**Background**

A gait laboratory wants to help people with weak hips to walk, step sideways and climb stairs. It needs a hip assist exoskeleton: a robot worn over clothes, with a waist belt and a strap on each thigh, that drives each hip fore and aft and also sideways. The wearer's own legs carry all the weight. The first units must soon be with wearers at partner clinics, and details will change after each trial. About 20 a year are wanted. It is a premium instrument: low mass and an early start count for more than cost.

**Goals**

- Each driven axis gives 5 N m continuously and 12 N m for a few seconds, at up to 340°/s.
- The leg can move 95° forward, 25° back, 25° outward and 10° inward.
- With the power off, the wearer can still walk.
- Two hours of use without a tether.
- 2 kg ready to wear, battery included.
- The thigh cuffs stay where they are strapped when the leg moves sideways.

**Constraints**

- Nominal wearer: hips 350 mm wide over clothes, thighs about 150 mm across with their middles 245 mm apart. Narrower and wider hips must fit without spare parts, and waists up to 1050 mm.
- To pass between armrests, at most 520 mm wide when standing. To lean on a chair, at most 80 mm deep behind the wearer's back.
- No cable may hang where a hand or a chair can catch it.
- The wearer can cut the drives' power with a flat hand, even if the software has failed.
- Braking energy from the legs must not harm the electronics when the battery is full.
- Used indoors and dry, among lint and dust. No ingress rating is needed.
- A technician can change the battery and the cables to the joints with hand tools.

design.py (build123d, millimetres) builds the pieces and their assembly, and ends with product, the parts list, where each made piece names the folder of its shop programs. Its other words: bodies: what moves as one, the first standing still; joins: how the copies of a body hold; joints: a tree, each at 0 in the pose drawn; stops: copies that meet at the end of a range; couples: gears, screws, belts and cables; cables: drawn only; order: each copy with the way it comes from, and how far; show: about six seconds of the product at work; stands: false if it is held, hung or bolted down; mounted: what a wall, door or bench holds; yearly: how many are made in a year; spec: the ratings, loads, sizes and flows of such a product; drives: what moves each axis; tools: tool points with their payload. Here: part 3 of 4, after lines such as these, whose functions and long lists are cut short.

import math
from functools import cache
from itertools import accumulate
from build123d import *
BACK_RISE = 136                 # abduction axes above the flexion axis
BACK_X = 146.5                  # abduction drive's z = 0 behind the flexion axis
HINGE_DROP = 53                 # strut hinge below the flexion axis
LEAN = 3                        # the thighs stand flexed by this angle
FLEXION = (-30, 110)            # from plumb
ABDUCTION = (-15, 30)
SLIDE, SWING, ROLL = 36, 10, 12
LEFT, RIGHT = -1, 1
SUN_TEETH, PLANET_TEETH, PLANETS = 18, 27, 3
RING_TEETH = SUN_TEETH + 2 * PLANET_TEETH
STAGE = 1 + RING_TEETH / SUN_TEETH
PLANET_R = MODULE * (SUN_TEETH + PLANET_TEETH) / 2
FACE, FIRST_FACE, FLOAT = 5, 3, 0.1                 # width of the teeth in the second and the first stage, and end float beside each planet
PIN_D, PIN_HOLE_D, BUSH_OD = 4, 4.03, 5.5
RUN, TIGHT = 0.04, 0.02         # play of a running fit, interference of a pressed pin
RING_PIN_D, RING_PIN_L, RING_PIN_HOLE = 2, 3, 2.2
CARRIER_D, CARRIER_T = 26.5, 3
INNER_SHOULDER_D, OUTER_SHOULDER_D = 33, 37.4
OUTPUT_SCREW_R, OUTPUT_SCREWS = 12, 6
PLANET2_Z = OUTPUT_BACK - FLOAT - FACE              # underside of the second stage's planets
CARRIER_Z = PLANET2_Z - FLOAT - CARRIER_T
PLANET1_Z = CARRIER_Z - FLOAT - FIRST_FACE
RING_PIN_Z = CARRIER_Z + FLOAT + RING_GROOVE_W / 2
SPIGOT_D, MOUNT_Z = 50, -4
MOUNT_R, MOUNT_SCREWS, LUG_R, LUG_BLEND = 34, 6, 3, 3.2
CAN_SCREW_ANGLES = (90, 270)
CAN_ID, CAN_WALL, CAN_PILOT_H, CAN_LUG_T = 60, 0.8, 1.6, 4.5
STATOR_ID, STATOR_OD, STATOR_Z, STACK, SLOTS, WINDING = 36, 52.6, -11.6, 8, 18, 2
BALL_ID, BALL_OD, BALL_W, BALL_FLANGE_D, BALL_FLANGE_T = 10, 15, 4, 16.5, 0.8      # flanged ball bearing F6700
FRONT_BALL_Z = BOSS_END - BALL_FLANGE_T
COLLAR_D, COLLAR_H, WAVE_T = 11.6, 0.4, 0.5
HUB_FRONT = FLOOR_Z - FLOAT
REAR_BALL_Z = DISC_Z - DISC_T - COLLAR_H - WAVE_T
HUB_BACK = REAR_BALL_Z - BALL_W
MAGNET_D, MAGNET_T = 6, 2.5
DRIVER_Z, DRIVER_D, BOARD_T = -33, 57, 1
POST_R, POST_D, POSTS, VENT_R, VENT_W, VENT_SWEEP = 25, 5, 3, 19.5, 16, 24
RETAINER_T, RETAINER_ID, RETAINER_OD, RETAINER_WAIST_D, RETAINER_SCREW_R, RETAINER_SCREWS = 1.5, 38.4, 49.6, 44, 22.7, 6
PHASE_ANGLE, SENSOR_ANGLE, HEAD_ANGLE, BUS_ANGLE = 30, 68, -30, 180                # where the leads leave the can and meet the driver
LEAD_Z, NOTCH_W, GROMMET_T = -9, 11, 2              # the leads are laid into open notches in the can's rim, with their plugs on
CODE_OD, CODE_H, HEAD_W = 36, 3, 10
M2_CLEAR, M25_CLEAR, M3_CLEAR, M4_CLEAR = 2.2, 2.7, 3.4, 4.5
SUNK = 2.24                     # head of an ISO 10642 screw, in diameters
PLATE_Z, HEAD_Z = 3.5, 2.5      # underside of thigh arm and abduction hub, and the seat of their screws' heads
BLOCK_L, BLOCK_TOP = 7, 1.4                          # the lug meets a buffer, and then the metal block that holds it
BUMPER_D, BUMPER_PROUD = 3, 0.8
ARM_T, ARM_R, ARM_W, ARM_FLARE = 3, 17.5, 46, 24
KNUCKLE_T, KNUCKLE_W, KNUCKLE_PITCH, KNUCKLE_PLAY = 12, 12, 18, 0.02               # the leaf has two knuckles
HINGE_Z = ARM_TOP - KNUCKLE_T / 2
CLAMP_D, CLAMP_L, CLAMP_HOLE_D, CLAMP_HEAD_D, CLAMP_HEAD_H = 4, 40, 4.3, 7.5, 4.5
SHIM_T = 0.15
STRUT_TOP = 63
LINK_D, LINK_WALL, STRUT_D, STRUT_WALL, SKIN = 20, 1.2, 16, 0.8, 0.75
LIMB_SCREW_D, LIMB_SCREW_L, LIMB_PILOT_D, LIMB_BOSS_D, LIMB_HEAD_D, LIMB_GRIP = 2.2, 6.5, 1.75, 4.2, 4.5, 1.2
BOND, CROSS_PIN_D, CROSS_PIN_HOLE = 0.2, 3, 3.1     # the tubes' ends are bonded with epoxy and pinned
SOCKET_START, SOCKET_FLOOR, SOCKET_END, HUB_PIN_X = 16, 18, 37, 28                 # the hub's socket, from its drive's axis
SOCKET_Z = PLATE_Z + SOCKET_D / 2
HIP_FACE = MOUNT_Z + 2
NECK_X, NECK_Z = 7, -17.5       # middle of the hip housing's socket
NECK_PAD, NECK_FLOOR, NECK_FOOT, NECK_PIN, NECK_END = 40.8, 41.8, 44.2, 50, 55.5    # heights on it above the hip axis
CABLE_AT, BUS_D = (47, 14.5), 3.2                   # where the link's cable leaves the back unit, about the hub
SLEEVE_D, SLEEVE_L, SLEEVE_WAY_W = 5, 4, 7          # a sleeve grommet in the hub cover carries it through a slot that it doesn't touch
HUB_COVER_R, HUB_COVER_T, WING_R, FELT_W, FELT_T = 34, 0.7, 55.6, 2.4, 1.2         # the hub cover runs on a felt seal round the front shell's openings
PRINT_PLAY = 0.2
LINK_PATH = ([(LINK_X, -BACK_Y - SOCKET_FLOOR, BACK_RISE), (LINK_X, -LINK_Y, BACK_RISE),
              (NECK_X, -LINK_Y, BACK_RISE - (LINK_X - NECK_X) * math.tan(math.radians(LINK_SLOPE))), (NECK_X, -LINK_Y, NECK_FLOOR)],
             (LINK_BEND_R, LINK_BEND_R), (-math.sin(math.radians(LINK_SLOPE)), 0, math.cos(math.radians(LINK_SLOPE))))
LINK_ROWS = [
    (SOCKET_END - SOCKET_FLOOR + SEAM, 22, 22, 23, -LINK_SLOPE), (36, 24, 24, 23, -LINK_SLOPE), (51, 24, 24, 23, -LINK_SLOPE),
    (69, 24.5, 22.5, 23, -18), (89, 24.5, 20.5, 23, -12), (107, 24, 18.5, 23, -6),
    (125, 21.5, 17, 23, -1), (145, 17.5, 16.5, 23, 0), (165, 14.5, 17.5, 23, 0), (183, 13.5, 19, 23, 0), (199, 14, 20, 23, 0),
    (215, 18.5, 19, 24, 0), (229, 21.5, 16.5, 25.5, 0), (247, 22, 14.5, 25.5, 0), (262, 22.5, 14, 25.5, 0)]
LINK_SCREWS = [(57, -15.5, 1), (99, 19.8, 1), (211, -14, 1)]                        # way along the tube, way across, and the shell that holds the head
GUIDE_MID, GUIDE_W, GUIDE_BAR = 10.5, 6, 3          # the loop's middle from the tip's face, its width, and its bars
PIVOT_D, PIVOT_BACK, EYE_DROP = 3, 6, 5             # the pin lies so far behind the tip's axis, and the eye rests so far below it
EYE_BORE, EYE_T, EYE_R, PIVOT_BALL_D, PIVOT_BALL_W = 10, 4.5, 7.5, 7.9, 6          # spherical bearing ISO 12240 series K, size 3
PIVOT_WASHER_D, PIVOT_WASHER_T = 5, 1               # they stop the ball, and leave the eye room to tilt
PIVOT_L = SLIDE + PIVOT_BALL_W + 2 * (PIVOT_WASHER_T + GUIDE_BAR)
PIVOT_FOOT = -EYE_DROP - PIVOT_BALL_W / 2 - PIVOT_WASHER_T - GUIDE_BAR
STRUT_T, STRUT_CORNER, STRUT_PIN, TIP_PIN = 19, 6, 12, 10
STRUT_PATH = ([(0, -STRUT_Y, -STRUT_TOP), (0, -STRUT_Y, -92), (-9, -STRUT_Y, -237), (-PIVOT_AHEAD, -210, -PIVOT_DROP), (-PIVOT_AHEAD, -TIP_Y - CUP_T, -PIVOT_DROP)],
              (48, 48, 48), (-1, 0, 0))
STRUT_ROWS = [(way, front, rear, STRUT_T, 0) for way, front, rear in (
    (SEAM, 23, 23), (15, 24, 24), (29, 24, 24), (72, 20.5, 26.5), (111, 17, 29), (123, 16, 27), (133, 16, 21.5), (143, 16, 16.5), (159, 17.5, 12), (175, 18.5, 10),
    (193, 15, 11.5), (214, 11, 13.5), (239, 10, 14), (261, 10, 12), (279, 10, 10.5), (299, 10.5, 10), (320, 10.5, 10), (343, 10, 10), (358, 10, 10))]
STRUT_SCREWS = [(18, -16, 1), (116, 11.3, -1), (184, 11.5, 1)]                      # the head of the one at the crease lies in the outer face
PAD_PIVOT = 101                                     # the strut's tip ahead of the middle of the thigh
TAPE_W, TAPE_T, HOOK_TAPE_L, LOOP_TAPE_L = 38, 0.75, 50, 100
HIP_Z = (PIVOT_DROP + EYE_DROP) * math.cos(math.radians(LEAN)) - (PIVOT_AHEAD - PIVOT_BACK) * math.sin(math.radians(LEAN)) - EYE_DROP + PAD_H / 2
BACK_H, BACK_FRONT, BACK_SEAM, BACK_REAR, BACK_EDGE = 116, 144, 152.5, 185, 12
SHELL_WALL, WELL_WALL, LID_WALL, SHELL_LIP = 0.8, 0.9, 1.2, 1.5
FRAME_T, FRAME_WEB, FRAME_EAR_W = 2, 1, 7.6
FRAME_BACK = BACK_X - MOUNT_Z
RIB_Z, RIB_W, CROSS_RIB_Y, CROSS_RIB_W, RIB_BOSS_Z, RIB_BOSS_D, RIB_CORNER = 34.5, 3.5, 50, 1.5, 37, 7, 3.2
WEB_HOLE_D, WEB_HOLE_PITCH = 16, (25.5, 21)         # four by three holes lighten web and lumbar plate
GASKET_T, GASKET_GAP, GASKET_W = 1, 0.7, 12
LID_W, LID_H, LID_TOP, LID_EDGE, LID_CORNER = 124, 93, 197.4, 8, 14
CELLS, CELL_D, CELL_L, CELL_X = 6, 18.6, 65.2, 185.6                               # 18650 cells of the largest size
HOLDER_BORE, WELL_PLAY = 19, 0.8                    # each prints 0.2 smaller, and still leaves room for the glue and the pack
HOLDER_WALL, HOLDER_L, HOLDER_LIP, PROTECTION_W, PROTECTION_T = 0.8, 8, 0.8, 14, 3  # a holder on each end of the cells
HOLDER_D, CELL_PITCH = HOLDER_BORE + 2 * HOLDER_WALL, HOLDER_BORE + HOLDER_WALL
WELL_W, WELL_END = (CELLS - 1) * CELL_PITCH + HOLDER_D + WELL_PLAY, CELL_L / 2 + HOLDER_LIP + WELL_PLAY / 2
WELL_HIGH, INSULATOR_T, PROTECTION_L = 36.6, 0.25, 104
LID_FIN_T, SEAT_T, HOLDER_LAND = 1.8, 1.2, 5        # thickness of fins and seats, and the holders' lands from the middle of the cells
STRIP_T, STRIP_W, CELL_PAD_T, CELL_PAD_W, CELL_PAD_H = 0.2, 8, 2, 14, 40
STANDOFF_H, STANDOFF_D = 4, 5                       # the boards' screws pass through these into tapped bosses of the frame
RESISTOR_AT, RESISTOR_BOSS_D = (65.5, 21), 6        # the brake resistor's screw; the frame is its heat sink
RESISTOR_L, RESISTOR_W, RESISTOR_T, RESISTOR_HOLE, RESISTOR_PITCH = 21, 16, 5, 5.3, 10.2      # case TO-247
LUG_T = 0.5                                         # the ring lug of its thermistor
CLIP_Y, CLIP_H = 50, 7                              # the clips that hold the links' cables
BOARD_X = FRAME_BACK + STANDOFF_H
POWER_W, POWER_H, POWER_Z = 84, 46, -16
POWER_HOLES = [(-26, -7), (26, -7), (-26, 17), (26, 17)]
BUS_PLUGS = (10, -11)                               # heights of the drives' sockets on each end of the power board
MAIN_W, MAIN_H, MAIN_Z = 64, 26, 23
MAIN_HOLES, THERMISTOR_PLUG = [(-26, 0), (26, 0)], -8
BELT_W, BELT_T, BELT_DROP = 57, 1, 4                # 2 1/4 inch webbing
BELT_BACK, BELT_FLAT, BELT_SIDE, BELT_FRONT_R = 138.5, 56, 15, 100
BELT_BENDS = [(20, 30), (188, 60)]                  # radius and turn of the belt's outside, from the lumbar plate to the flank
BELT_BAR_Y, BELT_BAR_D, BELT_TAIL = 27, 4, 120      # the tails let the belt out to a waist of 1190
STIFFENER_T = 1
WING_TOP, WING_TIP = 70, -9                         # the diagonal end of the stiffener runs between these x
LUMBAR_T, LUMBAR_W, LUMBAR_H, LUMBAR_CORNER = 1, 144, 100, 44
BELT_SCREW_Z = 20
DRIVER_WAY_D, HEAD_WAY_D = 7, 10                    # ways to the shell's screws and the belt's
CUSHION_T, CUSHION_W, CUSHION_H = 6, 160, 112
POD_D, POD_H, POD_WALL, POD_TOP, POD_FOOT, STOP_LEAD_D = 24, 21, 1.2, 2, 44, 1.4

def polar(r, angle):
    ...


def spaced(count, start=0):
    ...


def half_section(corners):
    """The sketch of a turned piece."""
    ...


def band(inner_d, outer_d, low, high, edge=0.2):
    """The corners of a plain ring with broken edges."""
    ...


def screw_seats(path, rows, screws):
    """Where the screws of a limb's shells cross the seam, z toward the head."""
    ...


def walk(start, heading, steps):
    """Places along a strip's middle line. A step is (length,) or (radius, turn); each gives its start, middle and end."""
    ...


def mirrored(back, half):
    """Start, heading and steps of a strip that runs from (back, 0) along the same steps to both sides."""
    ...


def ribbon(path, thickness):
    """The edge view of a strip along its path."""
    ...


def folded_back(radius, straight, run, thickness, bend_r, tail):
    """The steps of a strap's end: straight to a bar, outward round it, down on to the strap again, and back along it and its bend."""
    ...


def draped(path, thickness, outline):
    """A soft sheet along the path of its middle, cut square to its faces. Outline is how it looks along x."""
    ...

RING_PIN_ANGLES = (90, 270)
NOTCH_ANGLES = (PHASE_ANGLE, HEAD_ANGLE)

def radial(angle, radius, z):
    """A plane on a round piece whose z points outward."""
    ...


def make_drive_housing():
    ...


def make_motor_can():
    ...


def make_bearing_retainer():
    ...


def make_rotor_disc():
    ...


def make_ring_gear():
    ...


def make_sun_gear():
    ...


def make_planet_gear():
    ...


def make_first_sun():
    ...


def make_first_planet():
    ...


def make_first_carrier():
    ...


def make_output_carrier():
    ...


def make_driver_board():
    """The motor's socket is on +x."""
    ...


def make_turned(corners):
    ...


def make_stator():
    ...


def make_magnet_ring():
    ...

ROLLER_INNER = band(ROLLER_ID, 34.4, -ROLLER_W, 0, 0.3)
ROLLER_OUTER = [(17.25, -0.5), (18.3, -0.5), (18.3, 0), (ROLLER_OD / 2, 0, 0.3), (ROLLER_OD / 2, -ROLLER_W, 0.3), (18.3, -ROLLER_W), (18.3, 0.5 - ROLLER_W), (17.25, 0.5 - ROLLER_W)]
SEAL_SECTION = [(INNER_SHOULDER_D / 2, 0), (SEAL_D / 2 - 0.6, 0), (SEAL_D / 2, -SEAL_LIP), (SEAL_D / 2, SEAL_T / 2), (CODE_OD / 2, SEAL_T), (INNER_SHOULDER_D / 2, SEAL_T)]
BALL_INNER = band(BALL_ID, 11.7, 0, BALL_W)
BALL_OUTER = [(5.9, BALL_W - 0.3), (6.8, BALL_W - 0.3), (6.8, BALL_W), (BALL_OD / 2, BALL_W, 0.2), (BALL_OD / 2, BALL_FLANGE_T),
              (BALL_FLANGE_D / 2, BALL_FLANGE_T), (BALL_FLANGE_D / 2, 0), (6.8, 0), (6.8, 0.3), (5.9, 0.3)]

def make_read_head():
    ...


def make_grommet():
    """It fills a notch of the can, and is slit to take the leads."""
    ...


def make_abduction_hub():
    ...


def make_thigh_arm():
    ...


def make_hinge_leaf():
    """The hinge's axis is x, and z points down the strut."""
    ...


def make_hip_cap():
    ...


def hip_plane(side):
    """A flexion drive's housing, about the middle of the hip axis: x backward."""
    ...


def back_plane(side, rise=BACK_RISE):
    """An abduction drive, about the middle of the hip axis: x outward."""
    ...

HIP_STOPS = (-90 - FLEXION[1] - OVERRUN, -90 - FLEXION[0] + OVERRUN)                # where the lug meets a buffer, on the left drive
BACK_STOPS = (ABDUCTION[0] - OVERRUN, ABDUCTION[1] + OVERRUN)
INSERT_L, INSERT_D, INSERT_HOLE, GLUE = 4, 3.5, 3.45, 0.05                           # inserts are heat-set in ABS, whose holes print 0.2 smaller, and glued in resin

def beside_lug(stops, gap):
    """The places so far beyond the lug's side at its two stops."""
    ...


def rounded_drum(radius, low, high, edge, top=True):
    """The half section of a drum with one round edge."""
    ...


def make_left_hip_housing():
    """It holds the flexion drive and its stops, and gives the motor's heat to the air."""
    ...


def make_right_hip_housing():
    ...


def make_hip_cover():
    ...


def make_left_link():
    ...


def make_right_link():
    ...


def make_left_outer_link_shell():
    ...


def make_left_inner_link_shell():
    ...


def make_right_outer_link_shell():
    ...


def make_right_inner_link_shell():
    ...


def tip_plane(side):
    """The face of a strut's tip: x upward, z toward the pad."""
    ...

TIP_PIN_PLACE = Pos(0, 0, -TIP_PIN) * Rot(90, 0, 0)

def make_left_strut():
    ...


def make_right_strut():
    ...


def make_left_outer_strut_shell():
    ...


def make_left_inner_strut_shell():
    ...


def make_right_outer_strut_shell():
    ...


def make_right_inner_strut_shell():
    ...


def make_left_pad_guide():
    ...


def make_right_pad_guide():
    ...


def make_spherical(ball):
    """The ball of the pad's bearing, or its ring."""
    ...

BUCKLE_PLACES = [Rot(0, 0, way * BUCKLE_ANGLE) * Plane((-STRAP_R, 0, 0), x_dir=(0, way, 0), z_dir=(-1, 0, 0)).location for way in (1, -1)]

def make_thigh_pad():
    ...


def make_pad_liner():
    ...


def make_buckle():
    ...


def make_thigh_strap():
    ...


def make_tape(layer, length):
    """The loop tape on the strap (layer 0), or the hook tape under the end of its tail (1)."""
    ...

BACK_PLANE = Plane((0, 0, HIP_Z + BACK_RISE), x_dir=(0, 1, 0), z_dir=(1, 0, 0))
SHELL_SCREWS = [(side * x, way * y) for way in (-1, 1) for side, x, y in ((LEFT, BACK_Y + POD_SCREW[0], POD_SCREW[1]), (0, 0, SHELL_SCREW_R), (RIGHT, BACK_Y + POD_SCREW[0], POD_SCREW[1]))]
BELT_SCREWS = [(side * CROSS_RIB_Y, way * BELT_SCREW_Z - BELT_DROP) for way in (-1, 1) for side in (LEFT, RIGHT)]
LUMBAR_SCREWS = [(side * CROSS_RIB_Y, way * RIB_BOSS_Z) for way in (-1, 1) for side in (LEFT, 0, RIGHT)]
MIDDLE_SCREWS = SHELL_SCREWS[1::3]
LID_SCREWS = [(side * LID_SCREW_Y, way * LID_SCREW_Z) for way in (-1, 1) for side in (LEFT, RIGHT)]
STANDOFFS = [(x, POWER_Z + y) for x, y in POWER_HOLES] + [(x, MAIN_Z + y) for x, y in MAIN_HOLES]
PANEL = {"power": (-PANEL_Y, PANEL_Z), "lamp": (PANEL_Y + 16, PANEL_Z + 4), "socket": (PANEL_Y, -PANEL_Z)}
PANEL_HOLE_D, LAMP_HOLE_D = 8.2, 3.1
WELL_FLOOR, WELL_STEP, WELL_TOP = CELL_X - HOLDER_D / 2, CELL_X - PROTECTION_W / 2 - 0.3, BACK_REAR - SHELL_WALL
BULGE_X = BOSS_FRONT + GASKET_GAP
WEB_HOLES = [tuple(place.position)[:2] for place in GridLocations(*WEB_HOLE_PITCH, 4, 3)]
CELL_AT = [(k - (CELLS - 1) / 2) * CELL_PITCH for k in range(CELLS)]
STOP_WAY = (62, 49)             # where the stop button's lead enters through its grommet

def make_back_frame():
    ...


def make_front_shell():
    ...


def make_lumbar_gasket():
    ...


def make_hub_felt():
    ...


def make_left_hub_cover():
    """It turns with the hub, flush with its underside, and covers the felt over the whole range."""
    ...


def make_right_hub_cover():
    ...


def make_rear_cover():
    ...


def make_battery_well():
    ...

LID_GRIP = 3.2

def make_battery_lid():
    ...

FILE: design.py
def make_board(width, height, holes):
    with BuildPart() as board:
        with BuildSketch():
            RectangleRounded(width, height, 2)
            with Locations(*holes):
                Circle(M25_CLEAR / 2, mode=Mode.SUBTRACT)
        extrude(amount=BOARD_T)
    return board.part


def make_power_board():
    return make_board(POWER_W, POWER_H, POWER_HOLES)


def make_main_board():
    return make_board(MAIN_W, MAIN_H, MAIN_HOLES)


def make_cell_holder():
    """It keeps the cells 1.2 apart, and their strips off the well; z = 0 is the cells' end."""
    with BuildPart() as holder:
        with BuildSketch(Plane.XY.offset(-HOLDER_L)):
            with GridLocations(CELL_PITCH, 0, CELLS, 1):
                Circle(HOLDER_D / 2)
            Rectangle((CELLS - 1) * CELL_PITCH, 2 * HOLDER_LAND)
        extrude(amount=HOLDER_L + HOLDER_LIP)
        with GridLocations(CELL_PITCH, 0, CELLS, 1):
            add(make_turned([(0, 0), (HOLDER_BORE / 2, 0), (HOLDER_BORE / 2, 1 - HOLDER_L), (HOLDER_BORE / 2 + 0.15, -HOLDER_L), (0, -HOLDER_L)]), mode=Mode.SUBTRACT)
        Box(WELL_W, PROTECTION_W + 2 * PRINT_PLAY, HOLDER_LIP, align=(Align.CENTER, Align.CENTER, Align.MIN), mode=Mode.SUBTRACT)
    return holder.part


def make_cell_pad():
    with BuildPart() as pad:
        with BuildSketch():
            RectangleRounded(CELL_PAD_W, CELL_PAD_H, 3)
        extrude(amount=CELL_PAD_T)
    return pad.part


# ================================================================ waist belt, about the middle of the back unit's height
def round_the_back(depth, last_turn=BELT_BENDS[-1][1]):
    """Start and first steps of a layer whose middle lies so deep inside the stiffener's outer face."""
    (small, turn), (large, _) = BELT_BENDS
    return BELT_BACK - depth, [(BELT_FLAT,), (small - depth, turn), (large - depth, last_turn)]


FLANK_X, FLANK_Y, _ = list(walk((BELT_BACK, 0), 90, round_the_back(0)[1]))[-1][-1].position
LUMBAR_PATH = mirrored(*round_the_back(-LUMBAR_T / 2, 5))
STIFFENER_PATH = mirrored(*round_the_back(STIFFENER_T / 2))
BELT_DEPTH = STIFFENER_T + BELT_T / 2
BELT_FOLD = (BELT_BAR_D + BELT_T) / 2
BELT_PATH = mirrored(round_the_back(BELT_DEPTH)[0], [
    *round_the_back(BELT_DEPTH)[1], (BELT_SIDE,), (BELT_FRONT_R, 90),
    *folded_back(BELT_FOLD, FLANK_Y - BELT_DEPTH - BELT_FRONT_R - BELT_BAR_Y, 2, BELT_T, BELT_FRONT_R, BELT_TAIL)])
CUSHION_PATH = mirrored(*round_the_back(STIFFENER_T + BELT_T + CUSHION_T / 2, 10))
BELT_BAR_X = FLANK_X - BELT_SIDE - BELT_FRONT_R - BELT_FOLD


def make_lumbar_plate():
    """It closes the frame's box, and spreads the drives' reaction over the small of the back."""
    with BuildSketch() as outline:
        RectangleRounded(LUMBAR_W, LUMBAR_H, LUMBAR_CORNER)
        with Locations(*LUMBAR_SCREWS, *BELT_SCREWS):
            Circle(M4_CLEAR / 2, mode=Mode.SUBTRACT)
        with Locations(*WEB_HOLES):
            Circle(WEB_HOLE_D / 2, mode=Mode.SUBTRACT)
    with BuildPart() as plate:
        add(draped(LUMBAR_PATH, LUMBAR_T, outline.sketch))
    return plate.part


def make_belt_stiffener():
    top, bottom = BELT_W / 2 - BELT_DROP, -BELT_W / 2 - BELT_DROP
    with BuildPart() as stiffener:
        extrude(ribbon(STIFFENER_PATH, STIFFENER_T), BELT_W, both=True)
        with BuildSketch(Plane.XZ):
            Polygon((WING_TIP + 0.5, bottom), (BELT_BACK + 1, bottom), (BELT_BACK + 1, top), (WING_TOP, top), (WING_TIP + 0.5, bottom + 5), align=None)
        extrude(amount=2 * FLANK_Y, both=True, mode=Mode.INTERSECT)
        with BuildSketch(Plane.YZ.offset(BELT_BACK)):
            with Locations(*BELT_SCREWS):
                Circle(M4_CLEAR / 2)
            with Locations((0, -BELT_DROP)):
                RectangleRounded(2 * CROSS_RIB_Y - 16, 2 * BELT_SCREW_Z, 8)
        extrude(amount=-2 * STIFFENER_T, mode=Mode.SUBTRACT)
    return stiffener.part

def make_waist_belt():
    with BuildPart() as belt:
        extrude(ribbon(BELT_PATH, BELT_T), BELT_W / 2, both=True)
        with Locations(Plane.YZ.offset(BELT_BACK)), GridLocations(2 * CROSS_RIB_Y, 2 * BELT_SCREW_Z, 2, 2):
            Hole(M4_CLEAR / 2, STIFFENER_T + 2 * BELT_T)
    return belt.part


def make_lumbar_cushion():
    with BuildSketch() as outline:
        Ellipse(CUSHION_W / 2, CUSHION_H / 2)
        for points, d in ((BELT_SCREWS, HEAD_WAY_D), (MIDDLE_SCREWS, DRIVER_WAY_D)):
            with Locations(*points):
                Circle(d / 2, mode=Mode.SUBTRACT)
    with BuildPart() as cushion:
        add(draped(CUSHION_PATH, CUSHION_T, outline.sketch))
    return cushion.part


LEAD_FLAP = [(79, 15), (92, 15), (92, 32), (70, 57), (57, 57), (57, 46), (73, 30)]   # it keeps clear of the cushion


def make_lead_flap():
    """Sewn inside the belt, it covers the stop button's lead where this crosses to the back unit."""
    with BuildSketch() as outline:
        Polygon(*LEAD_FLAP, align=None)
        fillet(outline.vertices(), 3)
    back, steps = round_the_back(STIFFENER_T + 1.5 * BELT_T, 12)
    with BuildPart() as flap:
        add(draped(((back, BELT_FLAT), 90, steps[1:]), BELT_T, outline.sketch))
    return flap.part


def make_stop_pod():
    """It is sewn to the belt by its two feet; x points backward, the way that the lead leaves."""
    with BuildPart() as pod:
        revolve(rounded_drum(POD_D / 2, 0, POD_H, POD_TOP), Axis.Z)
        with BuildSketch():
            RectangleRounded(BELT_SIDE, POD_FOOT, 4)
            with GridLocations(5, POD_FOOT - 8, 2, 2):
                Circle(1, mode=Mode.SUBTRACT)
        extrude(amount=POD_WALL)
        Cylinder(POD_D / 2 - POD_WALL, 2 * (POD_H - POD_TOP), mode=Mode.SUBTRACT)
        Hole(PANEL_HOLE_D / 2, POD_H)
        with Locations((POD_D / 2, 0)):
            Box(4 * POD_WALL, 2 * STOP_LEAD_D, 7, mode=Mode.SUBTRACT)
    return pod.part


def make_belt_clasp(socket):
    """One half of a side-release buckle, with its bar at y = BELT_BAR_Y."""
    rail, neck = BELT_W / 2 + 0.5, BELT_BAR_Y - BELT_FOLD - 2
    with BuildPart() as clasp:
        with BuildSketch(Plane.YZ):
            with Locations((neck - 3, 0)):
                RectangleRounded(BELT_BAR_Y - neck + 6, 2 * rail + 6, 2.5, align=(Align.MIN, Align.CENTER))
            with Locations((neck, 0)):
                Rectangle(BELT_BAR_Y, 2 * rail, align=(Align.MIN, Align.CENTER), mode=Mode.SUBTRACT)
        extrude(amount=3, both=True)
        with Locations((0, BELT_BAR_Y, 0)):
            Cylinder(BELT_BAR_D / 2, 2 * rail + 2)
        with BuildSketch(Plane.YZ):
            if socket:
                RectangleRounded(2 * neck - 4, 2 * rail, 2)
                with Locations((2 - neck, 0)):
                    Rectangle(2.2, 2 * rail, mode=Mode.SUBTRACT)
                with GridLocations(0, 2 * rail + 8, 1, 2):
                    Circle(10, mode=Mode.SUBTRACT)
            else:
                with GridLocations(0, rail - 6, 1, 3), Locations((4, 0)):
                    RectangleRounded(2 * neck - 11, 5, 2)
        extrude(amount=4 if socket else 2.4, both=True)
        if socket:
            with Locations((0, -4, 0)):
                Box(5, 2 * neck, 2 * rail - 6, mode=Mode.SUBTRACT)
    return clasp.part


# ================================================================ standard parts
@cache
def make_screw(kind, d, length):
    """Socket screws ISO 4762, 7380 and 10642, and pan heads ISO 7045."""
    r = d / 2
    head = {"button": [(r, 0), (0.95 * d, 0), (0.95 * d, 0.09 * d), (0.83 * d, 0.27 * d), (0.62 * d, 0.44 * d), (0.4 * d, 0.55 * d), (0, 0.55 * d)],
            "cap": [(r, 0), (0.85 * d, 0), (0.85 * d, 0.9 * d), (0.77 * d, d), (0, d)],
            "pan": [(r, 0), (d, 0), (d, 0.35 * d), (0.87 * d, 0.62 * d), (0.6 * d, 0.8 * d), (0, 0.8 * d)],
            "sunk": [(r, r - SUNK * r), (SUNK * r, 0), (0, 0)]}[kind]
    with BuildPart() as screw:
        revolve(half_section([(0, -length), (r, -length, 0.12 * d), *head]), Axis.Z)
        with BuildSketch(Plane.XY.offset(head[-1][1])):
            if kind == "pan":
                Rectangle(d, 0.22 * d)
                Rectangle(0.22 * d, d)
            else:
                RegularPolygon(d / 3.1, 6, major_radius=False)
        extrude(amount=-0.42 * d, mode=Mode.SUBTRACT)
    return screw.part


@cache
def make_pin(d, length):
    return make_turned([(0, 0), (d / 2, 0, d / 10), (d / 2, length, d / 10), (0, length)])


@cache
def make_tube(inner_d, outer_d, low, high):
    return make_turned([corner[:2] for corner in band(inner_d, outer_d, low, high)])


def make_limb_screw():
    """Pan-head tapping screw ISO 7049."""
    r, top = LIMB_SCREW_D / 2, 1.8
    with BuildPart() as screw:
        revolve(half_section([(0, -LIMB_SCREW_L), (r, 1.6 * r - LIMB_SCREW_L), (r, 0), (1.9 * r, 0), (1.9 * r, 0.9), (1.7 * r, 1.4), (1.2 * r, top), (0, top)]), Axis.Z)
        with BuildSketch(Plane.XY.offset(top)):
            Rectangle(2 * r, 0.5)
            Rectangle(0.5, 2 * r)
        extrude(amount=-top / 2, mode=Mode.SUBTRACT)
    return screw.part


@cache
def make_sleeve(cable_d):
    """A sleeve grommet; z = 0 is the underside of its flange."""
    r, flange = SLEEVE_D / 2, SLEEVE_WAY_W / 2
    return make_turned([(cable_d / 2, -SLEEVE_L, 0.3), (r, -SLEEVE_L, 0.3), (r, 0), (flange, 0), (flange, 0.8, 0.3), (cable_d / 2, 0.8, 0.5)])


def make_brake_resistor():
    with BuildPart() as resistor:
        with Locations((RESISTOR_HOLE, 0)):
            Box(RESISTOR_L, RESISTOR_W, RESISTOR_T, align=(Align.MAX, Align.CENTER, Align.MIN))
        with Locations((RESISTOR_HOLE - RESISTOR_L, 0, RESISTOR_T / 2)), GridLocations(0, RESISTOR_PITCH, 1, 2):
            Box(10, 1.5, 0.8)
        Hole(3.6 / 2, RESISTOR_T)
    return resistor.part


def make_brake_thermistor():
    with BuildPart() as lug:
        with BuildSketch():
            SlotCenterPoint((-2, 0), (0, 0), 5.5)
            Circle(3.2 / 2, mode=Mode.SUBTRACT)
        extrude(amount=LUG_T)
        with Locations((-4.5, 0)):
            Box(6, 2.4, 2, align=(Align.MAX, Align.CENTER, Align.MIN))
    return lug.part


def make_block(length, width, height):
    with BuildPart() as block:
        Box(length, width, height, align=(Align.CENTER, Align.CENTER, Align.MIN))
    return block.part


def make_nut():
    """Panel nut M8 x 1."""
    with BuildPart() as nut:
        with BuildSketch():
            RegularPolygon(11 / 2, 6, major_radius=False)
            Circle(8 / 2, mode=Mode.SUBTRACT)
        extrude(amount=2.5)
    return nut.part


@cache
def make_cable_clip():
    with BuildPart() as clip:
        with BuildSketch(Plane.YZ):
            Polygon((-2.5, 0), (5.5, 0), (2.6, CLIP_H), (-2.5, CLIP_H), align=None)
            with Locations((0, CLIP_H)):
                Circle(BUS_D / 2 + 1)
                Circle(BUS_D / 2, mode=Mode.SUBTRACT)
        extrude(amount=3, both=True)
    return clip.part


def make_button(head):
    """A push button with an M8 x 1 body and two solder lugs."""
    with BuildPart() as button:
        revolve(half_section([(0, -13), (3.25, -13), (3.25, -8), (4, -8), (4, 0), (5, 0), *head]), Axis.Z)
        with Locations((-1.8, 0, -13), (1.8, 0, -13)):
            Box(0.5, 1.6, 4, align=(Align.CENTER, Align.CENTER, Align.MAX))
    return button.part


def make_lamp():
    with BuildPart() as lamp:
        revolve(rounded_drum(1.5, 0, 5.1, 1.4), Axis.Z)
        Cylinder(1.9, 1, align=(Align.CENTER, Align.CENTER, Align.MIN))
        with Locations((-1.25, 0, -2), (1.25, 0, -2)):
            Box(0.5, 0.5, 4)
    return lamp.part


FLUSH_HEAD = [(5, 1, 0.4), (3, 1), (3, 1.5, 0.2), (0, 1.5)]
MUSHROOM_HEAD = [(5, 1.5), (3, 1.5), (3, 4), (11, 4, 0.4), (11, 7, 1.5), (0, 7)]
CELL_SECTION = [(0, 0), (CELL_D / 2, 0, 0.45), (CELL_D / 2, CELL_L - 1.2, 0.45), (3.3, CELL_L - 1.2), (3.3, CELL_L), (0, CELL_L)]
SOCKET_SECTION = [(0, -13), (3.25, -13), (3.25, -8), (4, -8), (4, 0), (5, 0), (5, 2), (2.8, 2), (2.8, -7), (1, -7), (1, 1), (0, 1)]


# ================================================================ where the pieces stand
SIDES = (LEFT, RIGHT)
SIDE_NAMES = ("left", "right")
HIP = Pos(0, 0, HIP_Z)
LEG = HIP * Rot(0, LEAN, 0)
BACK = BACK_PLANE.location
WAIST = Pos(0, 0, HIP_Z + BACK_RISE)
FLIP = Rot(180, 0, 0)
DRIVE_NAMES = [f"{side} {axis}" for axis in ("abduction", "flexion") for side in SIDE_NAMES]
DRIVES = [HIP * plane(side).location for plane in (back_plane, hip_plane) for side in SIDES]
TURNED = [0, 0, *(side * (90 + LEAN) for side in SIDES)]       # each output against its housing
OUTPUTS = [drive * Rot(0, 0, angle) for drive, angle in zip(DRIVES, TURNED)]
CARRIERS = [drive * Rot(0, 0, STAGE * angle) for drive, angle in zip(DRIVES, TURNED)]
ROTORS = [drive * Rot(0, 0, STAGE ** 2 * angle) for drive, angle in zip(DRIVES, TURNED)]
HUBS, ARMS = OUTPUTS[:2], OUTPUTS[2:]
TIPS = [LEG * tip_plane(side).location for side in SIDES]
EYES = [tip * Pos(-EYE_DROP, -side * PIVOT_BACK, GUIDE_MID) * Rot(0, 90, 0) for side, tip in zip(SIDES, TIPS)]       # z runs up the pin
THIGHS = [Pos(eye.position) * Pos(PAD_PIVOT - PIVOT_BACK, 0, EYE_DROP) for eye in EYES]
STRAPS = [thigh * turn for thigh, turn in zip(THIGHS, (FLIP, Location()))]
HINGES = [arm * Pos(HINGE_DROP, 0, HINGE_Z) * Rot(90, 0, 0) for arm in ARMS]
LEAVES = [arm * Plane((HINGE_DROP, 0, HINGE_Z), x_dir=(0, 1, 0), z_dir=(1, 0, 0)).location for arm in ARMS]
COVERS = [drive * Rot(0, 0, turn) for drive, turn in zip(DRIVES[2:], (0, 180))]
NECK_PINS = [drive * Pos(NECK_X, -side * NECK_PIN, NECK_Z) for drive, side in zip(DRIVES[2:], SIDES)]
POD = WAIST * Plane((FLANK_X - BELT_SIDE / 2, FLANK_Y - STIFFENER_T, -BELT_DROP), x_dir=(1, 0, 0), z_dir=(0, 1, 0)).location
CLASP = WAIST * Pos(BELT_BAR_X, 0, -BELT_DROP)


def around(places, radius, angles, z):
    return [place * Pos(*polar(radius, angle), z) for place in places for angle in angles]


def planets_of(drive, turned):
    """The first stage's planets, then the second's, each rolled into mesh with the ring."""
    return [drive * Pos(*polar(PLANET_R, angle), z) * Rot(0, 0, angle * (1 - RING_TEETH / PLANET_TEETH))
            for z, carrier in ((PLANET1_Z, STAGE * turned), (PLANET2_Z, turned)) for angle in spaced(PLANETS, carrier)]


def on_back(points, z):
    return [BACK * Pos(*point, z) for point in points]


def cell_end(x, way, out=0):
    """A place on the upper or lower ends of the cells, z outward."""
    return BACK * Pos(x, way * (CELL_L / 2 + out), CELL_X) * Rot(-90 * way, 0, 0)


PLANET_PLACES = [place for drive, turned in zip(DRIVES, TURNED) for place in planets_of(drive, turned)]
FIRST_PLANETS, SECOND_PLANETS = ([place for k, place in enumerate(PLANET_PLACES) if k // PLANETS % 2 == stage] for stage in (0, 1))
BALLS = [drive * place for drive in DRIVES for place in (Pos(0, 0, FRONT_BALL_Z), Pos(0, 0, REAR_BALL_Z) * FLIP)]
BUMPERS = [drive * Pos(place.position.X, way * place.position.Y, HIP_FACE)
           for drive, way, stops in zip(DRIVES, (1, -1, 1, -1), [BACK_STOPS] * 2 + [HIP_STOPS] * 2) for place in beside_lug(stops, BUMPER_D / 2)]
LINK_PINS = [place for hub, neck in zip(HUBS, NECK_PINS) for place in (hub * Pos(HUB_PIN_X, 0, SOCKET_Z) * Rot(90, 0, 0), neck)]
LINK_PIN_L = 22
STRUT_PINS = [place for arm, tip in zip(ARMS, TIPS) for place in (arm * Pos(STRUT_TOP + STRUT_PIN, 0, HINGE_Z), tip * TIP_PIN_PLACE)]
SHIMS = [hinge * Pos(0, 0, (a * KNUCKLE_PITCH + b * (KNUCKLE_W + SHIM_T)) / 2) for hinge in HINGES for a in (1, -1) for b in (1, -1)]
on_side = lambda side, vector: (vector.X, -side * vector.Y, vector.Z)
LIMB_SCREWS = [base * Plane(on_side(side, seat.origin), z_dir=on_side(side, seat.z_dir)).offset(LIMB_GRIP).location for side in SIDES
               for base, limb in ((HIP, (LINK_PATH, LINK_ROWS, LINK_SCREWS)), (LEG, (STRUT_PATH, STRUT_ROWS, STRUT_SCREWS))) for seat in screw_seats(*limb)]
RESISTOR = BACK * Pos(*RESISTOR_AT, FRAME_BACK)
WASHER_T = 0.8
WASHER_X = BELT_BACK - STIFFENER_T - BELT_T - WASHER_T

if __name__ == "__main__":
    housing, can, retainer, disc = make_drive_housing(), make_motor_can(), make_bearing_retainer(), make_rotor_disc()
    ring, sun, planet, carrier, output = make_ring_gear(), make_sun_gear(), make_planet_gear(), make_first_carrier(), make_output_carrier()
    first_sun, first_planet, grommet = make_first_sun(), make_first_planet(), make_grommet()
    stator, magnet_ring, driver, head = make_stator(), make_magnet_ring(), make_driver_board(), make_read_head()
    roller_inner, roller_outer, ball_inner, ball_outer = (make_turned(c) for c in (ROLLER_INNER, ROLLER_OUTER, BALL_INNER, BALL_OUTER))
    magnet, cell, holder = make_turned([(0, 0), (MAGNET_D / 2, 0, 0.2), (MAGNET_D / 2, MAGNET_T, 0.2), (0, MAGNET_T)]), make_turned(CELL_SECTION), make_cell_holder()
    hub, arm, cap, leaf, cover = make_abduction_hub(), make_thigh_arm(), make_hip_cap(), make_hinge_leaf(), make_hip_cover()
    pad, liner, buckle, strap, felt, cell_pad = make_thigh_pad(), make_pad_liner(), make_buckle(), make_thigh_strap(), make_hub_felt(), make_cell_pad()
    pivot_ball, pivot_bush, loop_tape, hook_tape = make_spherical(True), make_spherical(False), make_tape(0, LOOP_TAPE_L), make_tape(1, HOOK_TAPE_L)
    seal, limb_screw = make_turned(SEAL_SECTION), make_limb_screw()
    strip, tab, nut = make_block(CELL_PITCH + STRIP_W, STRIP_W, STRIP_T), make_block(STRIP_W, STRIP_W, STRIP_T), make_nut()
    assembly = Compound(children=[
        BACK * make_back_frame(),  # Back frame-1
        BACK * make_front_shell(),  # Front shell-1
        BACK * make_rear_cover(),  # Rear cover-1
        BACK * make_battery_well(),  # Battery well-1
        BACK * make_battery_lid(),  # Battery lid-1
        *[place * FLIP * make_screw("sunk", 2.5, 10) for place in on_back(SHELL_SCREWS, BACK_FRONT)],  # Shell screw
        *[place * FLIP * make_tube(2.5, INSERT_D, -INSERT_L, 0) for place in on_back(SHELL_SCREWS, FRAME_BACK)],  # Shell insert
        *[place * make_screw("button", 2.5, 8) for place in on_back(LID_SCREWS, BACK_REAR + LID_GRIP)],  # Lid screw
        *[place * make_tube(2.5, INSERT_D, -INSERT_L, 0) for place in on_back(LID_SCREWS, WELL_TOP)],  # Lid insert
        BACK * Pos(0, POWER_Z, BOARD_X) * make_power_board(),  # Power board-1
        BACK * Pos(0, MAIN_Z, BOARD_X) * make_main_board(),  # Main board-1
        *[place * make_tube(M25_CLEAR, STANDOFF_D, 0, STANDOFF_H) for place in on_back(STANDOFFS, FRAME_BACK)],  # Standoff
        *[place * make_screw("button", 2.5, 10) for place in on_back(STANDOFFS, BOARD_X + BOARD_T)],  # Board screw
        RESISTOR * make_brake_resistor(),  # Brake resistor-1
        RESISTOR * Pos(0, 0, RESISTOR_T) * make_brake_thermistor(),  # Brake thermistor-1
        RESISTOR * Pos(0, 0, RESISTOR_T + LUG_T) * make_screw("button", 3, 10),  # Resistor screw-1
        *[cell_end(x, (-1) ** k) * FLIP * cell for k, x in enumerate(CELL_AT)],  # Cell
        *[cell_end(x, -(-1) ** k, CELL_SECTION[2][1] - CELL_L) * make_tube(9, CELL_D - 1, 0, INSULATOR_T) for k, x in enumerate(CELL_AT)],  # Cell insulator
        *[cell_end(0, way) * holder for way in (-1, 1)],  # Cell holder
        *[cell_end(x + CELL_PITCH / 2, -(-1) ** k) * strip for k, x in enumerate(CELL_AT[:-1])],  # Cell strip
        *[cell_end(x, 1) * tab for x in (CELL_AT[0], CELL_AT[-1])],  # Cell tab
        cell_end(0, 1, STRIP_T) * make_block(PROTECTION_L, PROTECTION_W, PROTECTION_T),  # Protection board-1
        *[BACK * Pos(x, 0, LID_TOP - LID_WALL - CELL_PAD_T) * cell_pad for x in (CELL_AT[1], CELL_AT[-2])],  # Cell pad
        POD * make_stop_pod(),  # Stop pod-1
        POD * Pos(0, 0, POD_H) * make_button(MUSHROOM_HEAD),  # Stop button-1
        BACK * Pos(*PANEL["power"], BACK_REAR) * make_button(FLUSH_HEAD),  # Power button-1
        BACK * Pos(*PANEL["lamp"], BACK_REAR - SHELL_WALL - 1) * make_lamp(),  # Status lamp-1
        BACK * Pos(*PANEL["socket"], BACK_REAR) * make_turned(SOCKET_SECTION),  # Charging socket-1
        *[place * FLIP * nut for place in (POD * Pos(0, 0, POD_H - POD_TOP), *on_back([PANEL["power"], PANEL["socket"]], BACK_REAR - SHELL_WALL))],  # Panel nut
        *[BACK * Pos(side * CLIP_Y, POWER_Z + BUS_PLUGS[1], FRAME_BACK) * make_cable_clip() for side in SIDES],  # Cable clip
        BACK * Pos(*STOP_WAY, BACK_FRONT) * FLIP * make_sleeve(STOP_LEAD_D),  # Lead grommet-1
        *[place * Pos(0, 0, BACK_X - BACK_FRONT + FELT_T / 2) * turn * felt for place, turn in zip(DRIVES, (Location(), FLIP))],  # Hub felt

        *[place * housing for place in DRIVES],  # Drive housing
        *[place * ring for place in DRIVES],  # Ring gear
        *[place * radial(angle, STATOR_ID / 2 - 0.1 - RING_PIN_L, RING_PIN_Z).location * make_pin(RING_PIN_D, RING_PIN_L) for place in DRIVES for angle in RING_PIN_ANGLES],  # Ring pin
        *[place * stator for place in DRIVES],  # Stator
        *[place * can for place in DRIVES],  # Motor can
        *[place * make_screw("sunk", 2, 6) for place in around(DRIVES, MOUNT_R, CAN_SCREW_ANGLES, MOUNT_Z)],  # Can screw
        *[place * retainer for place in DRIVES],  # Bearing retainer
        *[place * make_screw("pan", 2, 6) for place in around(DRIVES, RETAINER_SCREW_R, spaced(RETAINER_SCREWS), RETAINER_T)],  # Retainer screw
        *[place * head for place in DRIVES],  # Read head
        *[place * radial(angle, CAN_ID / 2, LEAD_Z).location * grommet for place in DRIVES for angle in NOTCH_ANGLES],  # Grommet
        *[place * Pos(0, 0, DRIVER_Z - BOARD_T) * Rot(0, 0, PHASE_ANGLE) * driver for place in DRIVES],  # Driver board
        *[place * FLIP * make_screw("pan", 2, 5) for place in around(DRIVES, POST_R, spaced(POSTS), DRIVER_Z - BOARD_T)],  # Driver screw
        *[place * roller_outer for place in DRIVES],  # Roller outer ring
        *[place * roller_inner for place in OUTPUTS],  # Roller inner ring
        *[place * ball_outer for place in BALLS],  # Ball outer ring
        *[place * ball_inner for place in BALLS],  # Ball inner ring
        *[place * disc for place in ROTORS],  # Rotor disc
        *[place * magnet_ring for place in ROTORS],  # Magnet ring
        *[place * Pos(0, 0, HUB_BACK) * magnet for place in ROTORS],  # Encoder magnet
        *[place * Pos(0, 0, REAR_BALL_Z) * make_tube(BALL_ID + 0.1, 13, 0, WAVE_T) for place in ROTORS],  # Wave washer
        *[place * Pos(0, 0, HUB_FRONT) * first_sun for place in ROTORS],  # First sun
        *[place * first_planet for place in FIRST_PLANETS],  # First planet
        *[place * make_tube(PIN_D + RUN, BUSH_OD, 0, FIRST_FACE) for place in FIRST_PLANETS],  # First bush
        *[place * Pos(0, 0, CARRIER_Z + CARRIER_T) * sun for place in CARRIERS],  # Sun gear
        *[place * planet for place in SECOND_PLANETS],  # Planet gear
        *[place * make_tube(PIN_D + RUN, BUSH_OD, 0, FACE) for place in SECOND_PLANETS],  # Planet bush
        *[place * Pos(0, 0, CARRIER_Z) * carrier for place in CARRIERS],  # First carrier
        *[place * make_pin(PIN_D, CARRIER_T + FIRST_FACE) for place in around(CARRIERS, PLANET_R, spaced(PLANETS), CARRIER_Z - FIRST_FACE)],  # First pin
        *[place * output for place in OUTPUTS],  # Output carrier
        *[place * make_pin(PIN_D, 14) for place in around(OUTPUTS, PLANET_R, spaced(PLANETS), PLANET2_Z + FLOAT)],  # Output pin
        *[place * make_tube(INNER_SHOULDER_D, CODE_OD, PLATE_Z - CODE_H, PLATE_Z) for place in OUTPUTS],  # Code ring
        *[place * seal for place in OUTPUTS],  # Output seal
        *[place * make_screw("button", 3, 8) for place in around(OUTPUTS, OUTPUT_SCREW_R, spaced(OUTPUT_SCREWS, 180 / OUTPUT_SCREWS), HEAD_Z)],  # Output screw
        *[place * make_screw("button", 3, 8) for place in around(DRIVES[:2], MOUNT_R, spaced(MOUNT_SCREWS), MOUNT_Z + FRAME_T)],  # Frame screw
        *[place * make_screw("button", 3, 8) for place in around(DRIVES[2:], MOUNT_R, spaced(MOUNT_SCREWS), HIP_FACE)],  # Link screw
        *[place * make_pin(BUMPER_D, BLOCK_TOP - HIP_FACE) for place in BUMPERS],  # Bumper

        *[place * hub for place in HUBS],  # Abduction hub
        HUBS[0] * make_left_hub_cover(),  # Left hub cover-1
        HUBS[1] * make_right_hub_cover(),  # Right hub cover-1
        *[place * Pos(CABLE_AT[0], -side * CABLE_AT[1], PLATE_Z + HUB_COVER_T) * make_sleeve(BUS_D) for place, side in zip(HUBS, SIDES)],  # Cable grommet
        HIP * make_left_link(),  # Left link-1
        HIP * make_right_link(),  # Right link-1
        HIP * make_left_outer_link_shell(),  # Left outer link shell-1
        HIP * make_left_inner_link_shell(),  # Left inner link shell-1
        HIP * make_right_outer_link_shell(),  # Right outer link shell-1
        HIP * make_right_inner_link_shell(),  # Right inner link shell-1
        DRIVES[2] * make_left_hip_housing(),  # Left hip housing-1
        DRIVES[3] * make_right_hip_housing(),  # Right hip housing-1
        *[place * Pos(0, 0, -LINK_PIN_L / 2) * make_pin(CROSS_PIN_D, LINK_PIN_L) for place in LINK_PINS],  # Link pin
        *[place * cover for place in COVERS],  # Hip cover
        *[place * arm for place in ARMS],  # Thigh arm
        *[place * cap for place in ARMS],  # Hip cap
        *[place * Pos(0, 0, ARM_W / 2 - CLAMP_HEAD_H) * make_screw("cap", CLAMP_D, CLAMP_L) for place in HINGES],  # Clamp screw
        *[place * leaf for place in LEAVES],  # Hinge leaf
        *[place * make_tube(CLAMP_HOLE_D, KNUCKLE_T, -SHIM_T / 2, SHIM_T / 2) for place in SHIMS],  # Friction shim
        LEG * make_left_strut(),  # Left strut-1
        LEG * make_right_strut(),  # Right strut-1
        LEG * make_left_outer_strut_shell(),  # Left outer strut shell-1
        LEG * make_left_inner_strut_shell(),  # Left inner strut shell-1
        LEG * make_right_outer_strut_shell(),  # Right outer strut shell-1
        LEG * make_right_inner_strut_shell(),  # Right inner strut shell-1
        *[place * limb_screw for place in LIMB_SCREWS],  # Limb screw
        *[place * Pos(0, 0, -STRUT_D / 2) * make_pin(CROSS_PIN_D, STRUT_D) for place in STRUT_PINS],  # Strut pin
        TIPS[0] * make_left_pad_guide(),  # Left pad guide-1
        TIPS[1] * make_right_pad_guide(),  # Right pad guide-1
        *[place * Pos(0, 0, PIVOT_FOOT + EYE_DROP) * make_pin(PIVOT_D, PIVOT_L) for place in EYES],  # Pivot pin
        *[place * Pos(0, 0, z) * make_tube(PIVOT_D + 0.1, PIVOT_WASHER_D, 0, PIVOT_WASHER_T) for place in EYES for z in (-PIVOT_BALL_W / 2 - PIVOT_WASHER_T, SLIDE + PIVOT_BALL_W / 2)],  # Pivot washer
        *[place * pivot_ball for place in EYES],  # Pivot ball
        *[Pos(place.position) * pivot_bush for place in EYES],  # Pivot bush
        *[place * pad for place in THIGHS],  # Thigh pad
        *[place * liner for place in THIGHS],  # Pad liner
        *[place * seat * buckle for place in THIGHS for seat in BUCKLE_PLACES],  # Buckle
        *[place * strap for place in STRAPS],  # Thigh strap
        *[place * loop_tape for place in STRAPS],  # Loop tape
        *[place * hook_tape for place in STRAPS],  # Hook tape

        BACK * Pos(0, 0, BULGE_X - GASKET_T) * make_lumbar_gasket(),  # Lumbar gasket-1
        WAIST * make_lumbar_plate(),  # Lumbar plate-1
        *[place * FLIP * make_screw("button", 4, 6) for place in on_back(LUMBAR_SCREWS, BELT_BACK)],  # Lumbar screw
        WAIST * make_belt_stiffener(),  # Belt stiffener-1
        WAIST * Pos(0, 0, -BELT_DROP) * make_waist_belt(),  # Waist belt-1
        WAIST * make_lumbar_cushion(),  # Lumbar cushion-1
        WAIST * make_lead_flap(),  # Lead flap-1
        CLASP * make_belt_clasp(True),  # Clasp socket-1
        CLASP * FLIP * make_belt_clasp(False),  # Clasp plug-1
        *[place * make_tube(4.3, 9, 0, WASHER_T) for place in on_back(BELT_SCREWS, WASHER_X)],  # Belt washer
        *[place * FLIP * make_screw("button", 4, 8) for place in on_back(BELT_SCREWS, WASHER_X)],  # Belt screw
    ])


# ================================================================ the product
def of(piece, unit, each=1):
    """The copies of a piece in one drive or on one side."""
    return [f"{piece}-{unit * each + k + 1}" for k in range(each)]


def one(piece, unit=0):
    return f"{piece}-{unit + 1}"


def xyz(vector):
    return [round(v, 3) for v in vector]


def at(place, *point):
    return xyz((place * Pos(*point)).position)


def toward(place, *way):
    return xyz((place * Pos(*way)).position - place.position)


def put(copies, place, way, travel):
    return {"put": [copies] if isinstance(copies, str) else copies, "from": toward(place, *way), "travel": travel}


def made(name, material, finish, **more):
    return {name: {"folder": name.lower().replace(" ", "_"), "material": material, "finish": finish, **more}}


def unit(name, material, finish, grams, **more):
    return {"bought": name, "material": material, "finish": finish, "grams": grams, **more}


OUT, IN = (0, 0, 1), (0, 0, -1)
ALLOY, TUBE, GEAR_STEEL, PIN_STEEL, RESIN, PLASTIC = "aluminium 7075-T6", "aluminium 6061-T6", "case-hardening steel 16MnCr5", "bearing steel 100Cr6", "resin", "ASA"
CASING = "ABS V0"               # what lies round the cells is flame-retardant. The resin is a tough, ABS-like grade
WHITE, PALE, GREY, WEBBING = "#ece9e4 plastic", "#a9a7a4 plastic", "#858583 plastic", "#717172 fabric"
MOTOR = "frameless outer-rotor brushless motor 58 x 15, 24 V, 0.25 N m rated, 0.6 N m peak at 7.5 A, with winding thermistor"
ROLLER = "crossed roller bearing 30 x 41 x 5"
BALL = "flanged ball bearing F6700ZZ 10 x 15 x 4"
SPHERICAL = "self-lubricating polymer spherical plain bearing 3 x 10 x 6, 16 degrees each way"
CLASP_NAME = "side-release buckle for 57 mm webbing, adjustable at both ends"
PANEL_THREAD = [{"male": True, "d": 8, "pitch": 1, "from": [0, 0, 0], "to": [0, 0, -8]}]

pieces = {
    **made("Drive housing", ALLOY, "black anodised aluminium"), **made("Motor can", ALLOY, "black anodised aluminium"),
    **made("Bearing retainer", ALLOY, "aluminium"), **made("Rotor disc", ALLOY, "aluminium"),
    # Both stages are packed with 1.5 g of lithium-complex EP gear grease with MoS2, NLGI 2; the planets' ends run on hard-anodised faces
    **made("Ring gear", "alloy steel 42CrMo4", "steel"), **made("Sun gear", GEAR_STEEL, "steel"), **made("Planet gear", GEAR_STEEL, "steel"),
    **made("First sun", GEAR_STEEL, "steel"), **made("First planet", GEAR_STEEL, "steel"),
    **made("First carrier", ALLOY, "grey anodised aluminium"), **made("Output carrier", ALLOY, "grey anodised aluminium"),
    **made("Driver board", "FR4", "green"), **made("Power board", "FR4", "green"), **made("Main board", "FR4", "green"),
    **made("Back frame", ALLOY, "black anodised aluminium"), **made("Lumbar plate", ALLOY, "#8e8d8c anodised aluminium"),
    **made("Front shell", RESIN, PALE), **made("Rear cover", RESIN, PALE), **made("Battery lid", CASING, PALE), **made("Stop pod", PLASTIC, "#e0b818 plastic"),
    **made("Battery well", CASING, "black plastic"), **made("Cell holder", CASING, "black plastic"), **made("Cell pad", "foam", "black foam"), **made("Abduction hub", ALLOY, "anodised aluminium"),
    **made("Left link", TUBE, "aluminium"), **made("Right link", TUBE, "aluminium"), **made("Left strut", TUBE, "aluminium"), **made("Right strut", TUBE, "aluminium"),
    **made("Left outer link shell", RESIN, WHITE), **made("Left inner link shell", RESIN, WHITE),
    **made("Right outer link shell", RESIN, WHITE), **made("Right inner link shell", RESIN, WHITE),
    **made("Left outer strut shell", RESIN, WHITE), **made("Left inner strut shell", RESIN, WHITE),
    **made("Right outer strut shell", RESIN, WHITE), **made("Right inner strut shell", RESIN, WHITE),
    **made("Left hip housing", ALLOY, "#ece9e4 paint"), **made("Right hip housing", ALLOY, "#ece9e4 paint"), **made("Hip cover", RESIN, PALE), **made("Hip cap", RESIN, GREY),
    **made("Thigh arm", ALLOY, "#858583 anodised aluminium"), **made("Hinge leaf", ALLOY, "#858583 anodised aluminium"),
    **made("Left pad guide", ALLOY, "#ece9e4 paint"), **made("Right pad guide", ALLOY, "#ece9e4 paint"),
    **made("Left hub cover", RESIN, PALE), **made("Right hub cover", RESIN, PALE), **made("Hub felt", "felt", "grey felt"), **made("Lumbar gasket", "foam", "black foam"),
    **made("Thigh pad", PLASTIC, "#dcdce0 plastic"), **made("Pad liner", "foam", "grey foam"), **made("Buckle", PLASTIC, WHITE), **made("Thigh strap", "fabric", WEBBING),
    **made("Belt stiffener", "PP", "#8e8d8c plastic"), **made("Waist belt", "fabric", WEBBING), **made("Lumbar cushion", "foam", "grey foam"),
    **made("Lead flap", "fabric", WEBBING),
    "Stator": unit(MOTOR, "electrical steel M270-35A", "copper", 60), "Magnet ring": unit(MOTOR, "steel", "steel", 30),
    "Roller outer ring": unit(ROLLER, "bearing steel 100Cr6", "steel", 13), "Roller inner ring": unit(ROLLER, "bearing steel 100Cr6", "steel", 8),
    "Ball outer ring": unit(BALL, "bearing steel 100Cr6", "steel", 1.4), "Ball inner ring": unit(BALL, "bearing steel 100Cr6", "steel", 0.7),
    "Wave washer": unit("wave washer 10 x 13, 0.9 free", "spring steel", "steel", 0.1),
    "Encoder magnet": {"bought": "MAGNET 6x2.5"},
    "Code ring": unit("magnetic code ring 33 x 36 x 3", "plastic", "black plastic", 1.7),
    "Read head": unit("magnetic encoder read head 3.3 V with lead and plug", "FR4", "green", 0.3),
    "Bumper": unit("polyurethane round cord 3 mm, 90 Shore A, cut to length", "TPU", "orange rubber", 0.03),
    "Ring pin": {"bought": "ISO2338 2x3"}, "Link pin": {"bought": "ISO2338 3x22"}, "Strut pin": {"bought": "ISO2338 3x16"},
    "Output seal": unit("axial lip seal 33 x 38 x 0.5", "rubber NBR", "black rubber", 0.15),
    "Cable grommet": unit("sleeve grommet for a 3.2 mm cable in a 5 mm hole", "rubber EPDM", "black rubber", 0.08),
    "Lead grommet": unit("sleeve grommet for a 1.4 mm lead in a 5 mm hole", "rubber EPDM", "black rubber", 0.1),
    "First pin": unit("hardened dowel pin ISO 8734 4 x 6", PIN_STEEL, "steel", 0.6), "Output pin": unit("hardened dowel pin ISO 8734 4 x 14", PIN_STEEL, "steel", 1.4),
    "Planet bush": unit("oil-filled bronze bush 4 x 5.5 x 5", "sintered bronze", "bronze", 0.4), "First bush": unit("oil-filled bronze bush 4 x 5.5 x 3", "sintered bronze", "bronze", 0.24),
    "Grommet": unit("slit edge grommet 11 x 4.5 for flat leads", "rubber EPDM", "black rubber", 0.08),
    # Every screw in a drive, hub, arm or frame is put in with threadlocker
    "Can screw": {"bought": "ISO10642 M2x6"}, "Retainer screw": {"bought": "ISO7045 M2x6"}, "Driver screw": {"bought": "ISO7045 M2x5"},
    "Output screw": {"bought": "ISO7380 M3x8"}, "Frame screw": {"bought": "ISO7380 M3x8"}, "Link screw": {"bought": "ISO7380 M3x8"},
    "Clamp screw": {"bought": "ISO4762 M4x40"}, "Friction shim": unit("diamond-gritted friction shim 4.3 x 12 x 0.15", "spring steel", "nickel", 0.1),
    "Limb screw": {"bought": "TAPPING 2.2x6.5"}, "Resistor screw": {"bought": "ISO7380 M3x10"},
    "Shell screw": {"bought": "ISO10642 M2.5x10"}, "Lid screw": {"bought": "ISO7380 M2.5x8"}, "Board screw": {"bought": "ISO7380 M2.5x10"},
    "Lumbar screw": {"bought": "ISO7380 M4x6"}, "Belt screw": {"bought": "ISO7380 M4x8"}, "Belt washer": {"bought": "ISO7089 M4"},
    "Shell insert": {"bought": "INSERT M2.5x4"}, "Lid insert": {"bought": "INSERT M2.5x4"}, "Standoff": unit("plain spacer 2.7 x 5 x 4", "PA6", "white plastic", 0.06),
    "Brake resistor": unit("thick-film power resistor 6.8 ohm 100 W, TO-247, with insulated back", "plastic", "black plastic", 3.5),
    "Brake thermistor": unit("NTC thermistor 10 k on an M3 ring lug, with lead and plug", "brass C260", "nickel", 0.5),
    "Cable clip": unit("adhesive clip for a 3.2 mm cable", "PA6", "black plastic", 0.3),
    "Pivot bush": unit(SPHERICAL, "PA6-GF30", "black plastic", 0.3), "Pivot ball": unit(SPHERICAL, "acetal (POM)", "#d8c98a plastic", 0.3),
    "Pivot pin": unit("hardened and ground stainless shaft 3 h6 x 50", "stainless steel 420", "steel", 2.7), "Pivot washer": unit("plain spacer 3.1 x 5 x 1", "PA6", "white plastic", 0.02),
    "Loop tape": unit("sew-on loop tape 38 wide, cut to length", "fabric", WEBBING, 1.1), "Hook tape": unit("sew-on hook tape 38 wide, cut to length", "fabric", WEBBING, 0.6),
    "Cell insulator": unit("self-adhesive fibre insulating ring for the plus end of an 18650 cell", "card", "#6f8f6f plastic", 0.05),
    "Cell": unit("lithium-ion cell 18650, 3.6 V 3 Ah 15 A", "steel DC01", "#3f6f4f plastic", 46),
    "Cell strip": unit("nickel-plated strip 0.2 x 8 x 27", "steel DC01", "nickel", 0.3), "Cell tab": unit("nickel-plated tab 0.2 x 8 x 8", "steel DC01", "nickel", 0.1),
    "Protection board": unit("6S lithium-ion protection board 21.6 V 15 A with insulating backing, balance leads, thermistor and XT30 lead", "FR4", "blue", 7),
    "Stop button": unit("latching stop button with mushroom head, normally closed, 30 V 1 A", "PA6", "red plastic", 3.5, threads=PANEL_THREAD),
    "Power button": unit("latching push button, flush, 30 V 1 A", "PA6", PALE, 2, threads=PANEL_THREAD),
    "Status lamp": {"bought": "LED 3", "finish": "green plastic"},
    "Charging socket": {"bought": "JACK 5.5x2.1"},
    "Panel nut": unit("panel nut M8 x 1, 11 across flats, 2.5 thick", "brass C360", "nickel", 1.1, threads=[{"male": False, "d": 8, "pitch": 1, "from": [0, 0, 2.5], "to": [0, 0, 0]}]),
    "Clasp socket": unit(CLASP_NAME, "acetal (POM)", GREY, 11), "Clasp plug": unit(CLASP_NAME, "acetal (POM)", GREY, 7),
}

bodies, joins, joints, couples, stops, drives, cables = {"pelvis": []}, [], [], [], [], [], []
drive_groups = []
FIXED_TO = ["pelvis", "pelvis", "left link", "right link"]
MOVES = [f"{side} {link}" for link in ("link", "arm") for side in SIDE_NAMES]
AXES = [[LEFT, 0, 0], [RIGHT, 0, 0], [0, 1, 0], [0, 1, 0]]
RANGES = [list(ABDUCTION)] * 2 + [[angle - LEAN for angle in FLEXION]] * 2
for body in MOVES:
    bodies[body] = []


def lead(corners, d, ease=3):
    """Points and directions along a cable through corners (body, point), which are rounded to a little over three diameters, or to ease times that where there is room."""
    points, through = [Vector(point) for _, point in corners], []
    ways = [(b - a).normalized() for a, b in zip(points, points[1:])]
    reach = [0, *(3.3 * d * math.tan(math.radians(a.get_angle(b)) / 2) for a, b in zip(ways, ways[1:])), 0]
    for k, (body, _) in enumerate(corners):
        if k in (0, len(ways)):
            through.append([body, xyz(points[k]), xyz(ways[min(k, len(ways) - 1)])])
        elif body:
            room = [(points[j] - points[k]).length * reach[k] / (reach[k] + reach[j]) for j in (k - 1, k + 1)]
            span = min(*room, ease * reach[k]) * 0.98
            through += [[body, xyz(points[k] - ways[k - 1] * span), xyz(ways[k - 1])], [body, xyz(points[k] + ways[k] * span), xyz(ways[k])]][:1 + (span > 0.01)]
    return {"d": d, "finish": "black rubber", "through": through}
